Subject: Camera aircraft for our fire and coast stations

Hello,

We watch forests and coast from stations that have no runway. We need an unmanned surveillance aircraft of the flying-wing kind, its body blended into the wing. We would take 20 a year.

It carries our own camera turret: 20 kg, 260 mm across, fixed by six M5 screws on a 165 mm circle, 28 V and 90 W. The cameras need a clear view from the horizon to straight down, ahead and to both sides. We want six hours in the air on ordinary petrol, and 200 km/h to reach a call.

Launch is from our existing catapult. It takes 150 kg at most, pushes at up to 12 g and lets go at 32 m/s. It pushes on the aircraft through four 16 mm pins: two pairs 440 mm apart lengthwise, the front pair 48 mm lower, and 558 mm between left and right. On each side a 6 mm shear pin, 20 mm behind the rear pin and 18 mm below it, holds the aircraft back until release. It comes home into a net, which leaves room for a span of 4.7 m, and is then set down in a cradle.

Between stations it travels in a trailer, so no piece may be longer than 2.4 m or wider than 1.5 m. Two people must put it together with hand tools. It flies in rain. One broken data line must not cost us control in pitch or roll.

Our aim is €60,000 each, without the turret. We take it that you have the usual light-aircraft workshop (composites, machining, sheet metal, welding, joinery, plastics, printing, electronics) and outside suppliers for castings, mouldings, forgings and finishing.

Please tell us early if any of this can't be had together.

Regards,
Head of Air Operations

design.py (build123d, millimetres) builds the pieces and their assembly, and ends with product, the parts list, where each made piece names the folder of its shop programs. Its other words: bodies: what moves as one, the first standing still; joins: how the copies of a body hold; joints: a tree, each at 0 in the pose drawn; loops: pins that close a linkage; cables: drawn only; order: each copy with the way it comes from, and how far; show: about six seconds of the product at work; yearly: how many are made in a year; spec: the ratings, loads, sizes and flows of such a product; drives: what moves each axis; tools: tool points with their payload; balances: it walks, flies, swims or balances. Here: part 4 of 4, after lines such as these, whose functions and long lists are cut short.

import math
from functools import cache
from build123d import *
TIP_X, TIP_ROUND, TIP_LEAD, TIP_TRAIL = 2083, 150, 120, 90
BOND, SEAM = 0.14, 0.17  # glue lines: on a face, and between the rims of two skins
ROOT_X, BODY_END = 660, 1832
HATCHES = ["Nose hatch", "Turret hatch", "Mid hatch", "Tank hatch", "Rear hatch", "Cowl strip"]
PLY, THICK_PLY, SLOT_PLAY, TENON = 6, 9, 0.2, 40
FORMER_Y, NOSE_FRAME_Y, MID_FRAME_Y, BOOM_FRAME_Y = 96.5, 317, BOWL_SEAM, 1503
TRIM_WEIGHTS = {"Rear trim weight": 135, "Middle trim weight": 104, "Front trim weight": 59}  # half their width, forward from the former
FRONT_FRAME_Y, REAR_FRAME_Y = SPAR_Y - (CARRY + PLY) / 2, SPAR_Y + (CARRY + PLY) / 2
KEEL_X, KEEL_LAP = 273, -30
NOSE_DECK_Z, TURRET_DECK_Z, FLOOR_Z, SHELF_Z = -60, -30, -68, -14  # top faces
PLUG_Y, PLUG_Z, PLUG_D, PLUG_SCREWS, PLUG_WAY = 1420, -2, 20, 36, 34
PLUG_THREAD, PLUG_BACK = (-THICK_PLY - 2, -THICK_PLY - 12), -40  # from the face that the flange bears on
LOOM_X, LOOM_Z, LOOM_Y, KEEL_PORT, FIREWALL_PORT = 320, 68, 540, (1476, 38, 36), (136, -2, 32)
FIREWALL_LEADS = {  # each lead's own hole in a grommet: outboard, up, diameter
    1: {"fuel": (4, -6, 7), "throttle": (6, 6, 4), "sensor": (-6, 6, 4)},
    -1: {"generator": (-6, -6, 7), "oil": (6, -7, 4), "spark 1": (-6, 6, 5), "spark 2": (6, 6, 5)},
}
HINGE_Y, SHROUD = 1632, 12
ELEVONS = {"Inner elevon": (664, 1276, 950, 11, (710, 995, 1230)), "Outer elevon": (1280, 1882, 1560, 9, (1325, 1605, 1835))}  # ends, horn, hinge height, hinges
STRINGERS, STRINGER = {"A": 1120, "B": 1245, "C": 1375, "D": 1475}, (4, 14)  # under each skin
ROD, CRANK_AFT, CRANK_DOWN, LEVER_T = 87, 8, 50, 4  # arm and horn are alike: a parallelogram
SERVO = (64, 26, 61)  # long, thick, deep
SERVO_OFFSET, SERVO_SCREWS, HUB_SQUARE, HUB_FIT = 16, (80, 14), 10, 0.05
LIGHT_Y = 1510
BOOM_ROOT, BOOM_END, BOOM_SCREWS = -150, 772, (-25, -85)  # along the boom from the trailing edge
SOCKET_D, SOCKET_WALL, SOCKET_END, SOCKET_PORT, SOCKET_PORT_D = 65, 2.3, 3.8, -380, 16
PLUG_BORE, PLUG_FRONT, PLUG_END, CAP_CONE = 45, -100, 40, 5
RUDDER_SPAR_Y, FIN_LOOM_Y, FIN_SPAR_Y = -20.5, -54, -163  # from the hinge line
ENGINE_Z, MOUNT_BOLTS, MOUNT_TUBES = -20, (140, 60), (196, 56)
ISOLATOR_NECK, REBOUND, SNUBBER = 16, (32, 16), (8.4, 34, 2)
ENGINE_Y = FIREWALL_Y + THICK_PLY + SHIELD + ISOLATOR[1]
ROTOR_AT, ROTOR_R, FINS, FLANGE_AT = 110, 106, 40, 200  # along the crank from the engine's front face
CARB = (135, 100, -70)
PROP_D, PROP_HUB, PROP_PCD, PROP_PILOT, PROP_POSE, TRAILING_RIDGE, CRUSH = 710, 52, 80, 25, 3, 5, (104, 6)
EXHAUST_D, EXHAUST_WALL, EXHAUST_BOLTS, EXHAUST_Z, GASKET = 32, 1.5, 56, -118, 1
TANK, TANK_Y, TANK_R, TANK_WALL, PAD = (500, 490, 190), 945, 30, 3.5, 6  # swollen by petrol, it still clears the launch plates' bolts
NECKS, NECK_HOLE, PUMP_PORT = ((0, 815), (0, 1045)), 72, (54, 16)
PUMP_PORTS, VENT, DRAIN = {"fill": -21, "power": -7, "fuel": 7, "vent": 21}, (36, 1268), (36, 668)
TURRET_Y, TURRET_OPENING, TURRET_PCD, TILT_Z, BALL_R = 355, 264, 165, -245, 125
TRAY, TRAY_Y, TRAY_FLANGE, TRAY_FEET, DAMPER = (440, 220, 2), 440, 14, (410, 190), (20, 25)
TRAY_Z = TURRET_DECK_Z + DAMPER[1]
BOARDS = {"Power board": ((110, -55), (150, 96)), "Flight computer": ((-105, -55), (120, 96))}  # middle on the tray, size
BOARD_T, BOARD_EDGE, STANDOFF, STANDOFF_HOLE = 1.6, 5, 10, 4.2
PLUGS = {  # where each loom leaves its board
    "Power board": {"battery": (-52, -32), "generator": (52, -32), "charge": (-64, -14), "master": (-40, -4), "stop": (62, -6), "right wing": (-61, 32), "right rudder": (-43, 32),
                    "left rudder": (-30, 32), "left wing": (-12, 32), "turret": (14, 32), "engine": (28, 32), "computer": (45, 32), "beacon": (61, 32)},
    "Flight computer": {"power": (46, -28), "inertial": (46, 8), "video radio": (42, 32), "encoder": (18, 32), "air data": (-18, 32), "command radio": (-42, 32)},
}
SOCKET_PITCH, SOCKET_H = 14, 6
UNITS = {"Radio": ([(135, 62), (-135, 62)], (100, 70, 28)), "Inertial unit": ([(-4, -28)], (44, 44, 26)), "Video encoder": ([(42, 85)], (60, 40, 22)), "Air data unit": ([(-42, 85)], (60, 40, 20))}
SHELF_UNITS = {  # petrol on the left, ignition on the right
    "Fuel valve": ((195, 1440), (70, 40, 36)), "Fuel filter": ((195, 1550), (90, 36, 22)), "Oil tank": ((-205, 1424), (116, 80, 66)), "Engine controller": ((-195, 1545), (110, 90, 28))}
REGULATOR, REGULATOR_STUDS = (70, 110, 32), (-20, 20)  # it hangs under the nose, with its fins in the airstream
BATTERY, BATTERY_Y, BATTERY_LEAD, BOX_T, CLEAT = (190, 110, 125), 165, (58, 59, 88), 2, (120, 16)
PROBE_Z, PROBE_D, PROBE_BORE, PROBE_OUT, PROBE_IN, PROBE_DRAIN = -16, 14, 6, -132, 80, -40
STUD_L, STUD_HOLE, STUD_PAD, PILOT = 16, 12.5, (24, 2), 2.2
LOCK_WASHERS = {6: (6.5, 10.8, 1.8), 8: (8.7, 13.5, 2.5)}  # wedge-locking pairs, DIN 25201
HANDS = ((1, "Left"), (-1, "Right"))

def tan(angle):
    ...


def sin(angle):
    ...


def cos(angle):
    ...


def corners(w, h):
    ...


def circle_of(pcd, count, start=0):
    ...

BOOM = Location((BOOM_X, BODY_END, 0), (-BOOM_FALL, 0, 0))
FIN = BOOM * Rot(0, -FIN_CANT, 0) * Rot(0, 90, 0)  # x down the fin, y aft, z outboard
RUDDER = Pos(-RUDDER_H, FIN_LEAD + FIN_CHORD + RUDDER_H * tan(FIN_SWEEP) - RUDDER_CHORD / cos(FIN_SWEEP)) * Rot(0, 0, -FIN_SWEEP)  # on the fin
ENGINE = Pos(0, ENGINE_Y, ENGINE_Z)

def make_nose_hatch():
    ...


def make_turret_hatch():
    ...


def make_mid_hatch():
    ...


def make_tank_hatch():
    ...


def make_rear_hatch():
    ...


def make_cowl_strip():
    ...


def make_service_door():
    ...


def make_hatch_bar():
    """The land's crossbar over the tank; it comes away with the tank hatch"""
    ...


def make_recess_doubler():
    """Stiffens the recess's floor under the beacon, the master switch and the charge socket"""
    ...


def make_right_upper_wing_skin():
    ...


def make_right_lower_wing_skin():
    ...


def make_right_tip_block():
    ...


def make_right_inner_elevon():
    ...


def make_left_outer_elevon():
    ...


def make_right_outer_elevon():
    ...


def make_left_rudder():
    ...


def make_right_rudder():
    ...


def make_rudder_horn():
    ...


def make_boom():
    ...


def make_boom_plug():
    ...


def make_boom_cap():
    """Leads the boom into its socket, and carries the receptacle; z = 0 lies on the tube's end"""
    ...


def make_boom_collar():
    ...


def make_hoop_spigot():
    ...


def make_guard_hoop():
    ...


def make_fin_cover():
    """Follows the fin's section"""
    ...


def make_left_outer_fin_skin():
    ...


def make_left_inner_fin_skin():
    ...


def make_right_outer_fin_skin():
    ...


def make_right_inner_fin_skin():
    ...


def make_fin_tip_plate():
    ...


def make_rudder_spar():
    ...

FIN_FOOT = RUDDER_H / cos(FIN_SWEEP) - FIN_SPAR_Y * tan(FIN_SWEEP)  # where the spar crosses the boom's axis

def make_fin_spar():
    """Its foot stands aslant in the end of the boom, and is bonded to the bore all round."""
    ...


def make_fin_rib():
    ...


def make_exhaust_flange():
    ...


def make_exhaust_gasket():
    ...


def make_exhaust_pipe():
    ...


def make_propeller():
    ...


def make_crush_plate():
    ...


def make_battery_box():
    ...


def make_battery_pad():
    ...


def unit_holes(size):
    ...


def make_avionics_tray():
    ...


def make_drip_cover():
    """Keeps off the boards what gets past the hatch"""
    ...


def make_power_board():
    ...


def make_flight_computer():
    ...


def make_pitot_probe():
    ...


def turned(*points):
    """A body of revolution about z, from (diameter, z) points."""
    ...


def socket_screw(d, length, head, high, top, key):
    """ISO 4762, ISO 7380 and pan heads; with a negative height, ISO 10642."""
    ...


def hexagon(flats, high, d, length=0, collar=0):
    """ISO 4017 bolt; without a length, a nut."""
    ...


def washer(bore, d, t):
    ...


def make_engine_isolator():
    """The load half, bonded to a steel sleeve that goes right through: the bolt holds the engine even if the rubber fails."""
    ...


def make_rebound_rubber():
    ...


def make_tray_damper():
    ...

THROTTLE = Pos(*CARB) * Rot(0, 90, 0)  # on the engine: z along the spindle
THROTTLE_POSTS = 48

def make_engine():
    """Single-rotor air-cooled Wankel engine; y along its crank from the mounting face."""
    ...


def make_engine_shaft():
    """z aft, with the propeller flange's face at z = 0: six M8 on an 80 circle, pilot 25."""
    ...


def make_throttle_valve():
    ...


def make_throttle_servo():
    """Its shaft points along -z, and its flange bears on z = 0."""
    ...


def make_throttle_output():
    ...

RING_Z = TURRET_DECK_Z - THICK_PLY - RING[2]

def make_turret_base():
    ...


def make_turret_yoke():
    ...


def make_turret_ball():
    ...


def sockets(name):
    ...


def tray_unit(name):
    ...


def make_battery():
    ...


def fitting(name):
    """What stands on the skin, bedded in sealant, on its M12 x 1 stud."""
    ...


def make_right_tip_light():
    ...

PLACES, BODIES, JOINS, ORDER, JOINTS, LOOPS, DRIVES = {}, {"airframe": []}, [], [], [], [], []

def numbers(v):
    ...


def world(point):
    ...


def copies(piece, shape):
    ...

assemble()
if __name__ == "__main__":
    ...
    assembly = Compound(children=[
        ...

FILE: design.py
        *copies("Left outer elevon", make_left_outer_elevon()),  # Left outer elevon
        *copies("Lock washer M8", washer(*LOCK_WASHERS[8])),  # Lock washer M8
        *copies("Wing bolt", socket_screw(8, 20, 13, 8, 11.6, 6)),  # Wing bolt
        *copies("Boom", make_boom()),  # Boom
        *copies("Boom plug", make_boom_plug()),  # Boom plug
        *copies("Boom cap", make_boom_cap()),  # Boom cap
        *copies("Boom collar", make_boom_collar()),  # Boom collar
        *copies("Left outer fin skin", make_left_outer_fin_skin()),  # Left outer fin skin
        *copies("Fin rib", make_fin_rib()),  # Fin rib
        *copies("Fin spar", make_fin_spar()),  # Fin spar
        *copies("Rudder spar", make_rudder_spar()),  # Rudder spar
        *copies("Left inner fin skin", make_left_inner_fin_skin()),  # Left inner fin skin
        *copies("Fin cover", make_fin_cover()),  # Fin cover
        *copies("Fin tip plate", make_fin_tip_plate()),  # Fin tip plate
        *copies("Left rudder", make_left_rudder()),  # Left rudder
        *copies("Rudder horn", make_rudder_horn()),  # Rudder horn
        *copies("Screw M6x12", socket_screw(6, 12, 10.5, 3.3, 4.8, 4)),  # Screw M6x12
        *copies("Hoop spigot", make_hoop_spigot()),  # Hoop spigot
        *copies("Screw M6x70", socket_screw(6, 70, 10, 6, 9, 5)),  # Screw M6x70
        *copies("Right lower wing skin", make_right_lower_wing_skin()),  # Right lower wing skin
        *copies("Right tip block", make_right_tip_block()),  # Right tip block
        *copies("Right upper wing skin", make_right_upper_wing_skin()),  # Right upper wing skin
        *copies("Right tip light", make_right_tip_light()),  # Right tip light
        *copies("Right inner elevon", make_right_inner_elevon()),  # Right inner elevon
        *copies("Right outer elevon", make_right_outer_elevon()),  # Right outer elevon
        *copies("Right outer fin skin", make_right_outer_fin_skin()),  # Right outer fin skin
        *copies("Right inner fin skin", make_right_inner_fin_skin()),  # Right inner fin skin
        *copies("Right rudder", make_right_rudder()),  # Right rudder
        *copies("Engine", make_engine()),  # Engine
        *copies("Engine shaft", make_engine_shaft()),  # Engine shaft
        *copies("Throttle valve", make_throttle_valve()),  # Throttle valve
        *copies("Engine isolator", make_engine_isolator()),  # Engine isolator
        *copies("Rebound rubber", make_rebound_rubber()),  # Rebound rubber
        *copies("Snubbing washer", washer(*SNUBBER)),  # Snubbing washer
        *copies("Engine bolt", hexagon(13, 5.3, 8, 70)),  # Engine bolt
        *copies("Throttle servo", make_throttle_servo()),  # Throttle servo
        *copies("Throttle output", make_throttle_output()),  # Throttle output
        *copies("Exhaust gasket", make_exhaust_gasket()),  # Exhaust gasket
        *copies("Exhaust flange", make_exhaust_flange()),  # Exhaust flange
        *copies("Exhaust pipe", make_exhaust_pipe()),  # Exhaust pipe
        *copies("Lock washer M6", washer(*LOCK_WASHERS[6])),  # Lock washer M6
        *copies("Screw M6x16", socket_screw(6, 16, 10.5, 3.3, 4.8, 4)),  # Screw M6x16
        *copies("Propeller", make_propeller()),  # Propeller
        *copies("Crush plate", make_crush_plate()),  # Crush plate
        *copies("Propeller bolt", hexagon(13, 5.3, 8, 70)),  # Propeller bolt
        *copies("Guard hoop", make_guard_hoop()),  # Guard hoop
        *copies("Turret base", make_turret_base()),  # Turret base
        *copies("Turret yoke", make_turret_yoke()),  # Turret yoke
        *copies("Turret ball", make_turret_ball()),  # Turret ball
        *copies("Tray damper", make_tray_damper()),  # Tray damper
        *copies("Avionics tray", make_avionics_tray()),  # Avionics tray
        *copies("Standoff", washer(3, 4.2, STANDOFF)),  # Standoff
        *copies("Power board", make_power_board()),  # Power board
        *copies("Screw M3x6", socket_screw(3, 6, 5.7, 1.65, 2.6, 2)),  # Screw M3x6
        *copies("Flight computer", make_flight_computer()),  # Flight computer
        *copies("Radio", tray_unit("Radio")),  # Radio
        *copies("Inertial unit", tray_unit("Inertial unit")),  # Inertial unit
        *copies("Video encoder", tray_unit("Video encoder")),  # Video encoder
        *copies("Air data unit", tray_unit("Air data unit")),  # Air data unit
        *copies("Drip cover", make_drip_cover()),  # Drip cover
        *copies("Pitot probe", make_pitot_probe()),  # Pitot probe
        *copies("Set screw", turned((0, -8), (3.1, -8), (4, -7.5), (4, 0), (0, 0))),  # Set screw
        *copies("Battery", make_battery()),  # Battery
        *copies("Battery box", make_battery_box()),  # Battery box
        *copies("Battery pad", make_battery_pad()),  # Battery pad
        *copies("Nose hatch", make_nose_hatch()),  # Nose hatch
        *copies("Nose dome", fitting("Nose dome")),  # Nose dome
        *copies("Hatch screw", socket_screw(4, 12, 8.96, -2.48, 0, 2.5)),  # Hatch screw
        *copies("Turret hatch", make_turret_hatch()),  # Turret hatch
        *copies("Recess doubler", make_recess_doubler()),  # Recess doubler
        *copies("Stop switch", fitting("Stop switch")),  # Stop switch
        *copies("Beacon", fitting("Beacon")),  # Beacon
        *copies("Master switch", fitting("Master switch")),  # Master switch
        *copies("Charge socket", fitting("Charge socket")),  # Charge socket
        *copies("Mid hatch", make_mid_hatch()),  # Mid hatch
        *copies("Blade antenna", fitting("Blade antenna")),  # Blade antenna
        *copies("Tank hatch", make_tank_hatch()),  # Tank hatch
        *copies("Hatch bar", make_hatch_bar()),  # Hatch bar
        *copies("Rear hatch", make_rear_hatch()),  # Rear hatch
        *copies("Cowl strip", make_cowl_strip()),  # Cowl strip
        *copies("Service door", make_service_door()),  # Service door
    ])

GREY = "#8a8d9b paint"


def made(material, finish, *names):
    return {name: {"folder": name.lower().replace(" ", "_"), "material": material, "finish": finish} for name in names}


def sided(*names):
    return [f"{side} {name}" for name in names for _, side in HANDS]


def unit(name, finish, grams, threads=(), **more):
    return {"bought": name, "finish": finish, "grams": grams, **({"threads": list(threads)} if threads else {}), **more}


def thread(d, pitch, start, end, male=False):
    return {"male": male, "d": d, "pitch": pitch, "from": numbers(start), "to": numbers(end)}


SERVO_NAME = "sealed brushless UAV servo 28 V, 5.9 N m, 19 N m peak, RS-485"
ENGINE_NAME = "air-cooled Wankel motor 28 kW for UAVs, with carburettor, oil pump and 1 kW generator"
TURRET_NAME = "gyro-stabilised camera turret 260 mm, 28 V 90 W, with a torque motor for pan and one for tilt, and a slip ring"
STUD = [thread(12, 1, (0, 0, 0), (0, 0, -STUD_L), True)]
PIECES = {
    **made("PC", GREY, "Nose bowl", "Nose rim", *HATCHES, "Service door", *sided("belly", "shoulder skin", "upper wing skin", "lower wing skin", "outer fin skin", "inner fin skin")),
    **made("PC", "dark grey plastic", "Front land", "Rear land", "Hatch bar", "Belly strip"),
    **made("plywood", "plywood", "Nose former", "Nose frame", "Mid frame", "Front spar frame", "Rear spar frame", "Boom frame", "Firewall", "Keel", "Body rib", "Nose deck", "Turret deck",
           "Tank floor", *sided("shelf"), "Root rib", "Inner servo rib", "Mid rib", "Outer servo rib", "Tip rib", "Front spar", "Rear spar", "Fin spar", "Rudder spar", "Fin rib",
           "Tank bulkhead", "Tank spacer", "Battery cleat", "Hinge block", "Nose keel", "Short tank spacer", *sided("chine strip", "nose strip"),
           *(f"{face} stringer {letter}" for face in ("Upper", "Lower") for letter in STRINGERS)),
    **made("plywood", GREY, "Notch rib"),
    **made("plywood", "#e4dfc4 paint", "Fin tip plate"),
    **made("spruce", GREY, *sided("inner elevon", "outer elevon", "rudder")),
    **made("ASA", GREY, *sided("tip block"), "Fin cover"),
    **made("ASA", "dark grey plastic", "Joiner guide", "Joiner nose", "Boom cap"),
    **made("aluminium 6061-T6", "aluminium", "Carry through", "Wing joiner", "Nut bar", "Boom socket", "Boom plug", "Hoop spigot", "Servo arm", "Turret ring", "Crush plate", "Pitot probe", "Probe bush",
           "Launch plate", "Crush sleeve", "Bolt pad", "Recess doubler"),
    **made("aluminium 6061-T6", GREY, "Boom", "Boom collar", "Elevon horn", "Rudder horn", "Horn plate", "Servo cover", "Inner elevon panel", "Outer elevon panel"),
    **made("aluminium 6061-T6", "black paint", "Guard hoop"),
    **made("aluminium 5052-H32", "aluminium", "Tank strap", "Battery box", "Avionics tray", "Drip cover"),
    **made("mild steel S235", "black paint", "Mount plate", "Rear mount plate", "Mount tube", *TRIM_WEIGHTS),
    **made("stainless steel 304", "stainless steel", "Firewall shield", "Exhaust flange", "Exhaust pipe"),
    **made("acetal (POM)", "black plastic", "Skid"),
    **made("beech", "oak", "Propeller"),  # laminated beech under an amber varnish
    **made("HDPE", "white plastic", "Fuel tank"),
    **made("rubber NBR", "black rubber", "Stud pad"),
    **made("foam", "black rubber", "Strap pad", "Battery pad", "Tank pad"),  # closed-cell nitrile
    **made("FR4", "green plastic", *BOARDS),
    "Engine": unit(ENGINE_NAME, "aluminium", 13000, [
        *(thread(8, 1.25, (x, 0, z), (x, 14, z)) for x, z in corners(*MOUNT_BOLTS)),
        *(thread(6, 1, (x, ROTOR_AT + y, EXHAUST_Z), (x, ROTOR_AT + y, EXHAUST_Z + 16)) for x, y in circle_of(EXHAUST_BOLTS, 2, 90)),
        *(thread(3, 0.5, *((THROTTLE * Pos(0, 10 + d, z)).position for z in (46, 36))) for d in (-THROTTLE_POSTS / 2, THROTTLE_POSTS / 2))]),
    "Engine shaft": unit(ENGINE_NAME, "steel", 970, [thread(8, 1.25, (x, y, 0), (x, y, -12)) for x, y in circle_of(PROP_PCD, 6)]),
    "Throttle valve": unit(ENGINE_NAME, "brass", 15),
    "Engine isolator": unit("sleeved half of a fail-safe two-piece engine mount 40 x 25, for an M8 through bolt", "black rubber", 75),
    "Rebound rubber": unit("rebound half of a fail-safe two-piece engine mount, 32 x 16", "black rubber", 15),
    "Snubbing washer": unit("snubbing washer 8.4 x 34 x 2 of the engine mount", "zinc steel", 13),
    "Exhaust gasket": unit("graphite exhaust gasket for the engine's 29 port, 1 mm", "dark grey paint", 6),
    "Throttle servo": unit("throttle servo 28 V, 1 N m, RS-485", "black plastic", 75),
    "Throttle output": unit("throttle servo 28 V, 1 N m, RS-485", "steel", 8),
    "Servo case": unit(SERVO_NAME, "black paint", 330),
    "Servo output": unit(SERVO_NAME, "steel", 30, [thread(5, 0.8, (0, 0, 16 + LEVER_T - 0.2), (0, 0, 3))]),
    "Pushrod": unit("pushrod M4 with two ball ends, 87 between centres", "dark grey plastic", 18),
    "Rod ball": unit("pushrod M4 with two ball ends, 87 between centres", "steel", 3),
    "Hinge fork": unit("stainless pin hinge with 6 mm bonding shanks", "stainless steel", 12),
    "Hinge leaf": unit("stainless pin hinge with 6 mm bonding shanks", "stainless steel", 7),
    "Turret base": unit(TURRET_NAME, "dark grey paint", 4000, [thread(5, 0.8, (x, y, RING_Z), (x, y, RING_Z - 12)) for x, y in circle_of(TURRET_PCD, 6)]),
    "Turret yoke": unit(TURRET_NAME, GREY, 5000),
    "Turret ball": unit(TURRET_NAME, GREY, 11000),
    "Battery": unit("sealed lead-acid aircraft battery 24 V 12 Ah with a fused two-pole socket", "dark grey plastic", 7000),  # floats on the bus, and brings the balance forward
    **{name: unit(sold_as, "black paint", grams, [thread(3, 0.5, (x, y, 0), (x, y, 8)) for x, y in unit_holes(UNITS[name][1])]) for name, sold_as, grams in (
        ("Radio", "data link radio 28 V 15 W", 320), ("Inertial unit", "inertial unit with satellite receivers 5 V 1.5 W", 90),
        ("Video encoder", "video encoder 28 V 5 W", 80), ("Air data unit", "air data unit 5 V 0.3 W", 40))},
    "Engine controller": unit("engine controller with twin ignition 28 V 40 W", "black paint", 650),
    "Regulator": unit("sealed, finned generator rectifier and regulator 28 V 600 W, two hollow M12 studs", "aluminium", 420, [thread(12, 1, (0, y, 0), (0, y, -STUD_L), True) for y in REGULATOR_STUDS]),
    "Oil tank": unit("oil tank 0.6 l with cap and pickup", "white plastic", 180),
    "Fuel filter": unit("in-line fuel filter for hose of 4 bore", "aluminium", 120),
    "Fuel valve": unit("normally closed solenoid fuel valve 28 V 6 W for hose of 4 bore", "aluminium", 150),
    "Fuelling coupling": unit("dry-break fuelling coupling with dust cap, M12 stud with a barb", "aluminium", 40, STUD),
    "Vent mast": unit("tank vent pipe with flame arrester, M12 stud with a barb", "aluminium", 15, STUD),
    "Static port": unit("flush static port, M12 stud with a barb", "aluminium", 8, STUD),
    "Tank neck": unit("spin-weld tank neck 76 x 3", "white plastic", 45, [thread(76, 3, (0, 0, 20), (0, 0, 6), True)], material="HDPE"),
    "Filler cap": unit("fuel cap 76 x 3 with gasket", "yellow plastic", 60, [thread(76, 3, (0, 0, 7), (0, 0, 20))]),
    "Pump module": unit("in-tank header tank with fuel pump 28 V 30 W, fill pipe and roll-over vent valve, on a 76 x 3 cap with gasket", "black plastic", 620, [thread(76, 3, (0, 0, 7), (0, 0, 20))]),
    "Tray damper": unit("rubber-metal isolator 20 x 25, M4 stud and M4 hole", "black rubber", 18, [thread(4, 0.7, (0, 0, 0), (0, 0, -15), True), thread(4, 0.7, (0, 0, DAMPER[1]), (0, 0, DAMPER[1] - 10))]),
    "Root plug": unit("keyed circular receptacle, 8 poles, 7.5 A, flange mount, M20 x 1 coupling", "aluminium", 20, [thread(PLUG_D, 1, *((0, 0, z) for z in PLUG_THREAD), True)]),
    "Loom plug": unit("keyed circular cable plug, 8 poles, 7.5 A, self-locking M20 x 1 coupling nut", "aluminium", 25, [thread(PLUG_D, 1, *((0, 0, z) for z in PLUG_THREAD))]),
    "Left grommet": unit("silicone grommet for a 32 hole in a 9.5 wall, with three ways", "black rubber", 12, material="silicone"),
    "Right grommet": unit("silicone grommet for a 32 hole in a 9.5 wall, with four ways", "black rubber", 12, material="silicone"),
    "Socket grommet": unit("silicone grommet for a 16 hole in a 4 wall", "black rubber", 2, material="silicone"),
    "Nut plate": unit("bonded self-locking nut plate M4, stainless", "stainless steel", 2, [thread(4, 0.7, (0, 0, 0), (0, 0, 6))]),
    **{f"Large washer M{d}": unit(f"large washer ISO 7093 for M{d}", "zinc steel", grams) for d, grams in ((5, 1.5), (6, 2.8), (8, 6.2))},
    **{f"Lock washer M{d}": unit(f"wedge-locking washer pair for M{d}", "zinc steel", grams) for d, grams in ((6, 0.7), (8, 1.5))},
    "Nose dome": unit("dome antenna for the video link, M12 stud", "#c9c7c0 plastic", 110, STUD),
    "Beacon": unit("LED anti-collision beacon 28 V 8 W, M12 stud", "#b9bcc0 plastic", 130, STUD),
    "Stop switch": unit("sealed latching stop switch 28 V 2 A, M12", "white plastic", 15, STUD),
    "Master switch": unit("sealed key switch 28 V 2 A, M12", "white plastic", 20, STUD),
    "Charge socket": unit("sealed two-pole socket 28 V 5 A with cap, M12", "white plastic", 15, STUD),
    "Blade antenna": unit("blade antenna for the command link, M12 stud", "#d8d6cf plastic", 45, STUD),
    "Oblong antenna": unit("satellite navigation antenna, oblong, M12 stud", "white plastic", 200, STUD),
    "Round antenna": unit("satellite navigation antenna, round, M12 stud", "white plastic", 150, STUD),
    "Left tip light": unit("LED navigation light, red, 28 V 3 W", "white plastic", 45),
    "Right tip light": unit("LED navigation light, green, 28 V 3 W", "white plastic", 45),
    **{name: {"bought": size} for name, size in {
        "Hatch screw": "ISO10642 M4x12", "Tapping screw": "TAPPING 2.9x9.5", "Screw M3x6": "ISO7380 M3x6", "Screw M3x10": "ISO7380 M3x10", "Screw M4x10": "ISO7380 M4x10",
        "Screw M4x14": "ISO7380 M4x14", "Screw M4x20": "ISO4762 M4x20", "Screw M5x16": "ISO4762 M5x16", "Screw M6x16": "ISO7380 M6x16", "Screw M6x70": "ISO4762 M6x70",
        "Wing bolt": "ISO4762 M8x20", "Propeller bolt": "ISO4017 M8x70", "Screw M6x12": "ISO7380 M6x12", "Bolt M6x30": "ISO4017 M6x30", "Bolt M8x30": "ISO4017 M8x30",
        "Bolt M8x25": "ISO4017 M8x25", "Bolt M8x90": "ISO4017 M8x90", "Lock nut M4": "ISO10511 M4", "Lock nut M6": "ISO7040 M6", "Lock nut M8": "ISO7040 M8",
        "Thin nut M12": "ISO4035 M12x1", "Washer M12": "ISO7089 M12", "Washer M6": "ISO7089 M6", "Washer M8": "ISO7089 M8", "Standoff": "STANDOFF M3x10",
        "Set screw": "ISO4026 M4x8", "Dowel": "ISO2338 12x40", "Engine bolt": "ISO4017 M8x70", "Horn screw": "TAPPING 2.9x16",
    }.items()},
}


def cable(d, finish, *points):
    """Straight runs between corners, each rounded to three and a half diameters."""
    points = [Vector(p) for p in points]
    ways = [(b - a).normalized() for a, b in zip(points, points[1:])]
    through = [(points[0], ways[0])]
    for corner, a, b in zip(points[1:], ways, ways[1:]):
        back = 3.5 * d * tan(a.get_angle(b) / 2)
        through += [(corner - a * back, a), (corner + b * back, b)]
    return {"d": d, "finish": finish, "through": [["airframe", world(p), numbers(way)] for p, way in [*through, (points[-1], ways[-1])]]}


def riser(x, y, z, to):
    return [(x, y, z), (x, y, to)]


def on_board(board, plug, to):
    (a, b), (x, y) = BOARDS[board][0], PLUGS[board][plug]
    return riser(a + x, TRAY_Y + b + y, TRAY_Z + STANDOFF + BOARD_T, to)


def on_power(plug, to):
    return on_board("Power board", plug, to)


def on_unit(name, k, to, copy=0):
    x, y, z = PLACES[name][copy].position
    return riser(x + sockets(name)[k][0], y, z + {**UNITS, **SHELF_UNITS}[name][1][2] + SOCKET_H, to)


def under(fitting, length=26, copy=0, stud=0):
    """The last straight run up to a fitting's stud."""
    return [(PLACES[fitting][copy] * Pos(0, stud, -STUD_L - z)).position for z in (length, 0)]


def on_engine(x, y, z):
    return (ENGINE * Pos(x, y, z)).position


def trunk(hand, a, b):
    """One lane of the looms' way: through the keel's window, then aft through the frames."""
    lane = [(KEEL_X - 45, LOOM_Y - 30 - 2 * a, 50 + b), (LOOM_X + a, LOOM_Y - 30 - 2 * a, 50 + b), (LOOM_X + a, MID_FRAME_Y + 40, 50 + b), (LOOM_X + a, FRONT_FRAME_Y - 60, LOOM_Z + b)]
    return [(hand * x, y, z) for x, y, z in lane]


def firewall_port(hand, lead, *ys):
    a, b, _ = FIREWALL_LEADS[hand][lead]
    return [(hand * (FIREWALL_PORT[0] + a), y, FIREWALL_PORT[1] + b) for y in ys]


def side_cables(hand, side):
    """The looms to wing and boom have slack, so that their plugs are screwed on in the open."""
    at = lambda *points: [(hand * x, y, z) for x, y, z in points]
    on = lambda frame, *points: at(*((frame * Pos(p)).position for p in points))
    flange, servo_y, port = ROOT_X + BOND + THICK_PLY, HINGE_Y - ROD - SERVO_OFFSET - SERVO[0] / 2, (BOOM * Pos(0, SOCKET_PORT, 0)).position
    plug, cap = flange + 14, BOOM_ROOT + THICK_PLY - CAP_CONE
    coil = [(28 * cos(90 * k + 45), SOCKET_PORT + 68 + 5 * k, 28 * sin(90 * k + 45)) for k in range(13)]
    (_, _, inner, inner_z, _), (_, _, outer, outer_z, _) = ELEVONS.values()
    return [
        cable(7, LOOM, *on_power(f"{side} wing".lower(), 43), *trunk(hand, 7, -7),
              *at((LOOM_X + 7, 1400, LOOM_Z - 7), (345, 1490, 20), (400, 1490, -10), (400, 1380, -10), (460, 1380, -10), (460, 1485, -10), (515, 1485, -10), (515, PLUG_Y, -8), (600, PLUG_Y, -6), (flange + PLUG_BACK, PLUG_Y, PLUG_Z))),
        cable(5, LOOM, *at((plug, PLUG_Y + 3, PLUG_Z - 2), (760, PLUG_Y + 3, PLUG_Z - 2), (inner - 55, PLUG_Y + 20, inner_z), (inner - 55, servo_y, inner_z))),
        cable(5, LOOM, *at((plug, PLUG_Y - 3, PLUG_Z - 2), (730, PLUG_Y - 3, PLUG_Z - 2), (850, PLUG_Y, 10), (outer - 55, PLUG_Y, 10), (outer - 55, servo_y, outer_z))),
        cable(3, LOOM, *at((plug, PLUG_Y, PLUG_Z + 4), (710, PLUG_Y, PLUG_Z + 4), (850, PLUG_Y, 18), (1920, PLUG_Y, 18), (2000, LIGHT_Y, 5), (TIP_X + 2, LIGHT_Y, 5))),
        cable(5, LOOM, *on_power(f"{side} rudder".lower(), 57), *trunk(hand, 7, 7), *at((LOOM_X + 7, PLUG_Y - 20, LOOM_Z + 7), (450, port.Y, port.Z)),
              *on(BOOM, (0, SOCKET_PORT, 0), (0, SOCKET_PORT + 26, 0), (20, SOCKET_PORT + 58, -18), *coil, (-10, cap - 92, 20), (0, cap - 58, 0), (0, cap + PLUG_BACK, 0))),
        cable(5, LOOM, *on(BOOM, (0, cap + 14, 0), (0, -100, 0), (12, -30, 0), (12, BOOM_END - 90, 0)),
              *on(FIN * RUDDER, (FIN_FOOT, FIN_SPAR_Y - 16, 0), (FIN_FOOT, FIN_SPAR_Y + 30, 0), (235, FIN_LOOM_Y - 8, 0), (20, FIN_LOOM_Y - 8, 0), (-5, FIN_LOOM_Y, 0), (-26, FIN_LOOM_Y, 0), (-36, FIN_LOOM_Y + 2, 0), (-56, FIN_LOOM_Y + 2, 0), (-56, servo_y - HINGE_Y + SERVO[0], 0))),
        cable(4, COAX, *on_unit("Inertial unit", 1 + hand, 66), *at((24, 470, 66), (190, LOOM_Y + 4, 76), (KEEL_X - 20, LOOM_Y + 4, 22), (KEEL_X + 25, LOOM_Y + 4, 22), (405, LOOM_Y + 60, 10), (405, 720, 10)),
              *under("Oblong antenna" if hand > 0 else "Round antenna")),
        cable(4, "clear", *under("Static port", 30, hand < 0)[::-1], *at((395, 720, -10), (395, LOOM_Y + 65, -10), (KEEL_X + 30, LOOM_Y + 16, 16), (KEEL_X - 30, LOOM_Y + 16, 16)),
              (-35 + 20 * hand, LOOM_Y + 20, 40), *on_unit("Air data unit", 2 + (hand > 0), 40)[::-1]),
    ]


# Supply rails:
#   28 V bus, 24 A at most: the generator's regulator (600 W) and the battery, each through a 30 A fuse on the power board. The master switch parts the battery from it
#   engine and turret rail, 28 V, 6 A: from the bus. The stop switch cuts it, and with it ignition, pump and fuel valve
#   Both are switched by MOSFETs that a closed switch turns off, so that no broken lead or bouncing contact cuts anything in flight
#   5 V 1 A and 3.3 V 0.1 A: from the flight computer's regulators, which bear 60 V
#   the charge socket feeds the battery on the ground, through a diode and a 5 A fuse
# Loads, each with its fuse, latching plug and loom. Servos, turret and engine controller hold their own drivers and position sensors, on two RS-485 buses;
# a fault on either leaves an elevon on each wing, and a rudder:
#   each inner elevon's servo (2.5 A peak): 4 A, first bus; each outer one, with the tip light: 4 A, second bus; wing loom and root plug
#   each rudder's servo (2.5 A peak): 4 A, the left on the first bus and the right on the second; root plug and loom through the boom
#   turret: pan and tilt motors, encoders and cameras (3.2 A); 5 A, second bus. Its slip ring is inside it
#   engine controller: ignition, crank and temperature sensors, throttle servo, fuel pump and fuel valve (3 A); 5 A, first bus
#   flight computer (1.6 A); 7.5 A. Each radio and the video encoder has a 1 A fuse on it, and the 5 V plugs don't enter the 28 V sockets. Beacon (0.3 A); 1 A
# Fuel: pump, valve, filter, carburettor, in hose of 4 bore. The tank is filled and emptied at the coupling in the belly, and vents and overflows at the mast beside it.
# Air data: total pressure from the probe, static pressure from a port on each side of the belly.
# Looms and hoses are tied to the frames every 150 mm and have their plugs and clips; these are not drawn
LOOM, POWER, COAX, HOSE = "black rubber", "red plastic", "brown plastic", "yellow plastic"
PUMP_Y, PUMP_Z, PROBE_HOSE_Y = NECKS[1][1] + PUMP_PORT[0], FLOOR_Z + TANK[2] + PUMP_PORT[1], FORMER_Y + THICK_PLY
CABLES = [
    *(c for hand, side in HANDS for c in side_cables(hand, side)),
    cable(7, POWER, *((BATTERY_LEAD[0], y, NOSE_DECK_Z + BATTERY_LEAD[2]) for y in (BATTERY_Y + BATTERY_LEAD[1], BATTERY_Y + 85)), *on_power("battery", 38)[::-1]),
    cable(7, POWER, *on_power("generator", 72), (-180, 348, 72), (-180, 470, 72), (-166, 520, 58), (-166, 605, 58), *under("Regulator", 70, stud=REGULATOR_STUDS[1])),

    cable(7, POWER, *under("Regulator", 70, stud=REGULATOR_STUDS[0])[::-1], (-190, 560, 43), *trunk(-1, -7, -7), (7 - LOOM_X, 1400, LOOM_Z - 7), (7 - LOOM_X, KEEL_PORT[0] - 6, KEEL_PORT[1] + 4), (-235, KEEL_PORT[0] - 6, KEEL_PORT[1] + 4),
          (-122, 1490, 30), (-122, 1600, 10), *firewall_port(-1, "generator", 1640, ENGINE_Y + 37), on_engine(-63, 37, 12)),
    cable(6, LOOM, *on_power("engine", 70), (138, 465, 70), (100, 490, 96), (-170, 500, 96), *trunk(-1, -7, 7), (7 - LOOM_X, 1400, LOOM_Z + 7), (7 - LOOM_X, KEEL_PORT[0] + 6, KEEL_PORT[1] + 6),
          (-237, KEEL_PORT[0] + 6, KEEL_PORT[1] + 6), *on_unit("Engine controller", 0, 44)[::-1]),
    cable(6, LOOM, (5, TURRET_Y, RING_Z + 24), (5, TURRET_Y, 48), *on_power("turret", 48)[::-1]),
    cable(5, LOOM, *on_power("computer", 60), *on_board("Flight computer", "power", 60)[::-1]),
    cable(3, LOOM, *on_power("stop", 24), (184, 400, 24), (190, 452, 24), (190, 452, 105), (120, 560, 130), *under("Stop switch", 30)),
    cable(3, LOOM, *on_power("beacon", 32), (165, 446, 32), (150, 450, 110), *under("Beacon")),
    cable(3, LOOM, *on_power("master", 24), (36, 398, 24), (36, 452, 24), (50, 470, 115), *under("Master switch")),
    cable(4, POWER, *on_power("charge", 30), (28, 392, 30), (28, 446, 30), (66, 452, 110), *under("Charge socket", 20)),
    *(cable(4, LOOM, *on_board("Flight computer", plug, to), *on_unit(name, k, to, copy)[::-1]) for plug, to, name, k, copy in (
        ("inertial", 50, "Inertial unit", 1, 0), ("video radio", 76, "Radio", 0, 0), ("encoder", 76, "Video encoder", 1, 0), ("air data", 78, "Air data unit", 0, 0), ("command radio", 66, "Radio", 1, 1))),
    cable(4, COAX, (-6, TURRET_Y, RING_Z + 24), (-6, TURRET_Y, 34), (21, 385, 36), (21, 470, 34), *on_unit("Video encoder", 0, 44)[::-1]),
    cable(4, COAX, *on_unit("Video encoder", 2, 50), *on_unit("Radio", 1, 50)[::-1]),
    cable(4, COAX, *on_unit("Radio", 2, 66), (183, 470, 66), (183, 350, 50), (110, NOSE_FRAME_Y + 12, 36), (90, 280, 36), (0, 245, 84), under("Nose dome")[1] - Vector(0, 0, 2)),  # a right-angle plug, over the battery
    cable(4, COAX, *on_unit("Radio", 2, 85, 1), (-192, 620, 98), (-192, 672, 98), (-192, 700, 140), (-70, 860, 150), *under("Blade antenna")),
    cable(PROBE_BORE, "clear", (0, PROBE_IN - 12, PROBE_Z), (0, PROBE_HOSE_Y, PROBE_Z), (0, PROBE_HOSE_Y, 30), (-120, PROBE_HOSE_Y, 30), (-120, 260, 30), (-36, 335, 34), (-36, 455, 34), (-40, 480, 48), *on_unit("Air data unit", 1, 48)[::-1]),
    *(cable(d, finish, (x, PUMP_Y, PUMP_Z), (x, PUMP_Y + 25, PUMP_Z), (x, 1225, 124), (x, 1275, LOOM_Z), (x, 1405, LOOM_Z - 2), *end) for d, finish, x, end in (
        (4, LOOM, PUMP_PORTS["power"], [(-110, 1500, 48), *on_unit("Engine controller", 6, 44)[::-1]]), (7, HOSE, PUMP_PORTS["fuel"], on_unit("Fuel valve", 0, 60)[::-1]))),
    *(cable(7, HOSE, *((PUMP_PORTS[port], y, PUMP_Z) for y in (PUMP_Y, PUMP_Y + 25)), (hand * VENT[0], VENT[1] - 6, 114), *under(end)) for hand, port, end in ((1, "vent", "Vent mast"), (-1, "fill", "Fuelling coupling"))),
    cable(7, HOSE, *on_unit("Fuel valve", 2, 60), *on_unit("Fuel filter", 1, 44)[::-1]),
    cable(7, HOSE, *on_unit("Fuel filter", 0, 44), (165, 1575, 43), (145, 1615, 14), *firewall_port(1, "fuel", 1640, ENGINE_Y + CARB[1]), on_engine(FIREWALL_PORT[0] + FIREWALL_LEADS[1]["fuel"][0], CARB[1], CARB[2] + 24)),
    cable(3, LOOM, *on_unit("Engine controller", 5, 52), (-110, 1525, 52), (120, 1480, 52), *on_unit("Fuel valve", 1, 50)[::-1]),
    cable(4, LOOM, *on_unit("Engine controller", 4, 44), (-110, 1572, 44), (128, 1572, 44), (128, 1615, 22), *firewall_port(1, "throttle", 1645, ENGINE_Y + 20), on_engine(200, CARB[1], 0), on_engine(200, CARB[1], CARB[2] + 10)),
    cable(4, LOOM, *on_unit("Engine controller", 3, 38), (-150, 1590, 38), (116, 1590, 36), (116, 1622, 14), *firewall_port(1, "sensor", 1650, ENGINE_Y + 37), on_engine(61, 37, 20)),
    cable(4, HOSE, *on_unit("Oil tank", 0, 75), (-112, 1450, 72), (-112, 1475, -4), (-130, 1610, -8), *firewall_port(-1, "oil", 1645, ENGINE_Y + 62), on_engine(-40.5, 62, 11)),
    *(cable(5, POWER, *on_unit("Engine controller", 3 - k, 42), (-195 - 14 * k, 1590 + 8 * k, 36), *firewall_port(-1, f"spark {k}", 1630 + 10 * k, ENGINE_Y + 20),
            *(on_engine(-r * sin(120), ROTOR_AT + 36 - 24 * k, z) for r, z in ((145 + 20 * k, 10), (170, 170 * cos(120)), (127, 127 * cos(120))))) for k in (1, 2)),
]

product = {
    "name": "Twin-boom blended-wing surveillance UAV",
    "yearly": 20,
    "pieces": PIECES,
    "bodies": BODIES,
    "joins": JOINS,
    "joints": JOINTS,
    "loops": LOOPS,
    "drives": DRIVES,
    "tools": [{"on": "Turret ball-1", "at": world((0, TURRET_Y - BALL_R, TILT_Z)), "payload_kg": 0}],  # the 20 kg payload is the turret itself, with its cameras
    "balances": True,  # it flies; on the ground it lies in a cradle, by its skids and hooks, with turret and propeller clear
    "cables": CABLES,
    "order": ORDER,
    "show": [
        {"move": {"throttle": 80, "propeller": 720, "left inner elevon": 30, "right inner elevon": 30, "tilt": -30}, "seconds": 1.5},
        {"move": {"propeller": 1800, "left inner elevon": 0, "right inner elevon": 0, "left outer elevon": -20, "right outer elevon": 20, "left rudder": 20, "right rudder": -20, "pan": 90}, "seconds": 1.5, "steady": True},
        {"move": {"propeller": 2880, "left outer elevon": 20, "right outer elevon": -20, "left rudder": -20, "right rudder": 20, "pan": -40, "tilt": -90}, "seconds": 1.5, "steady": True},
        {"move": {"propeller": 3600, "throttle": 0, "left outer elevon": 0, "right outer elevon": 0, "left rudder": 0, "right rudder": 0, "pan": 0, "tilt": 0}, "seconds": 1.5},
    ],
    "spec": {
        "size": [4200, 3400, None],
        "grams": 118000,
        "volts": 28,
        "flows": [{"of": "petrol", "bar": 0.02, "in": world((*NECKS[0], FLOOR_Z + TANK[2] + 5)), "out": world((*NECKS[1], FLOOR_Z + 7)), "bore": 4}],  # filler to pump; the hoses go on from there
    },
}
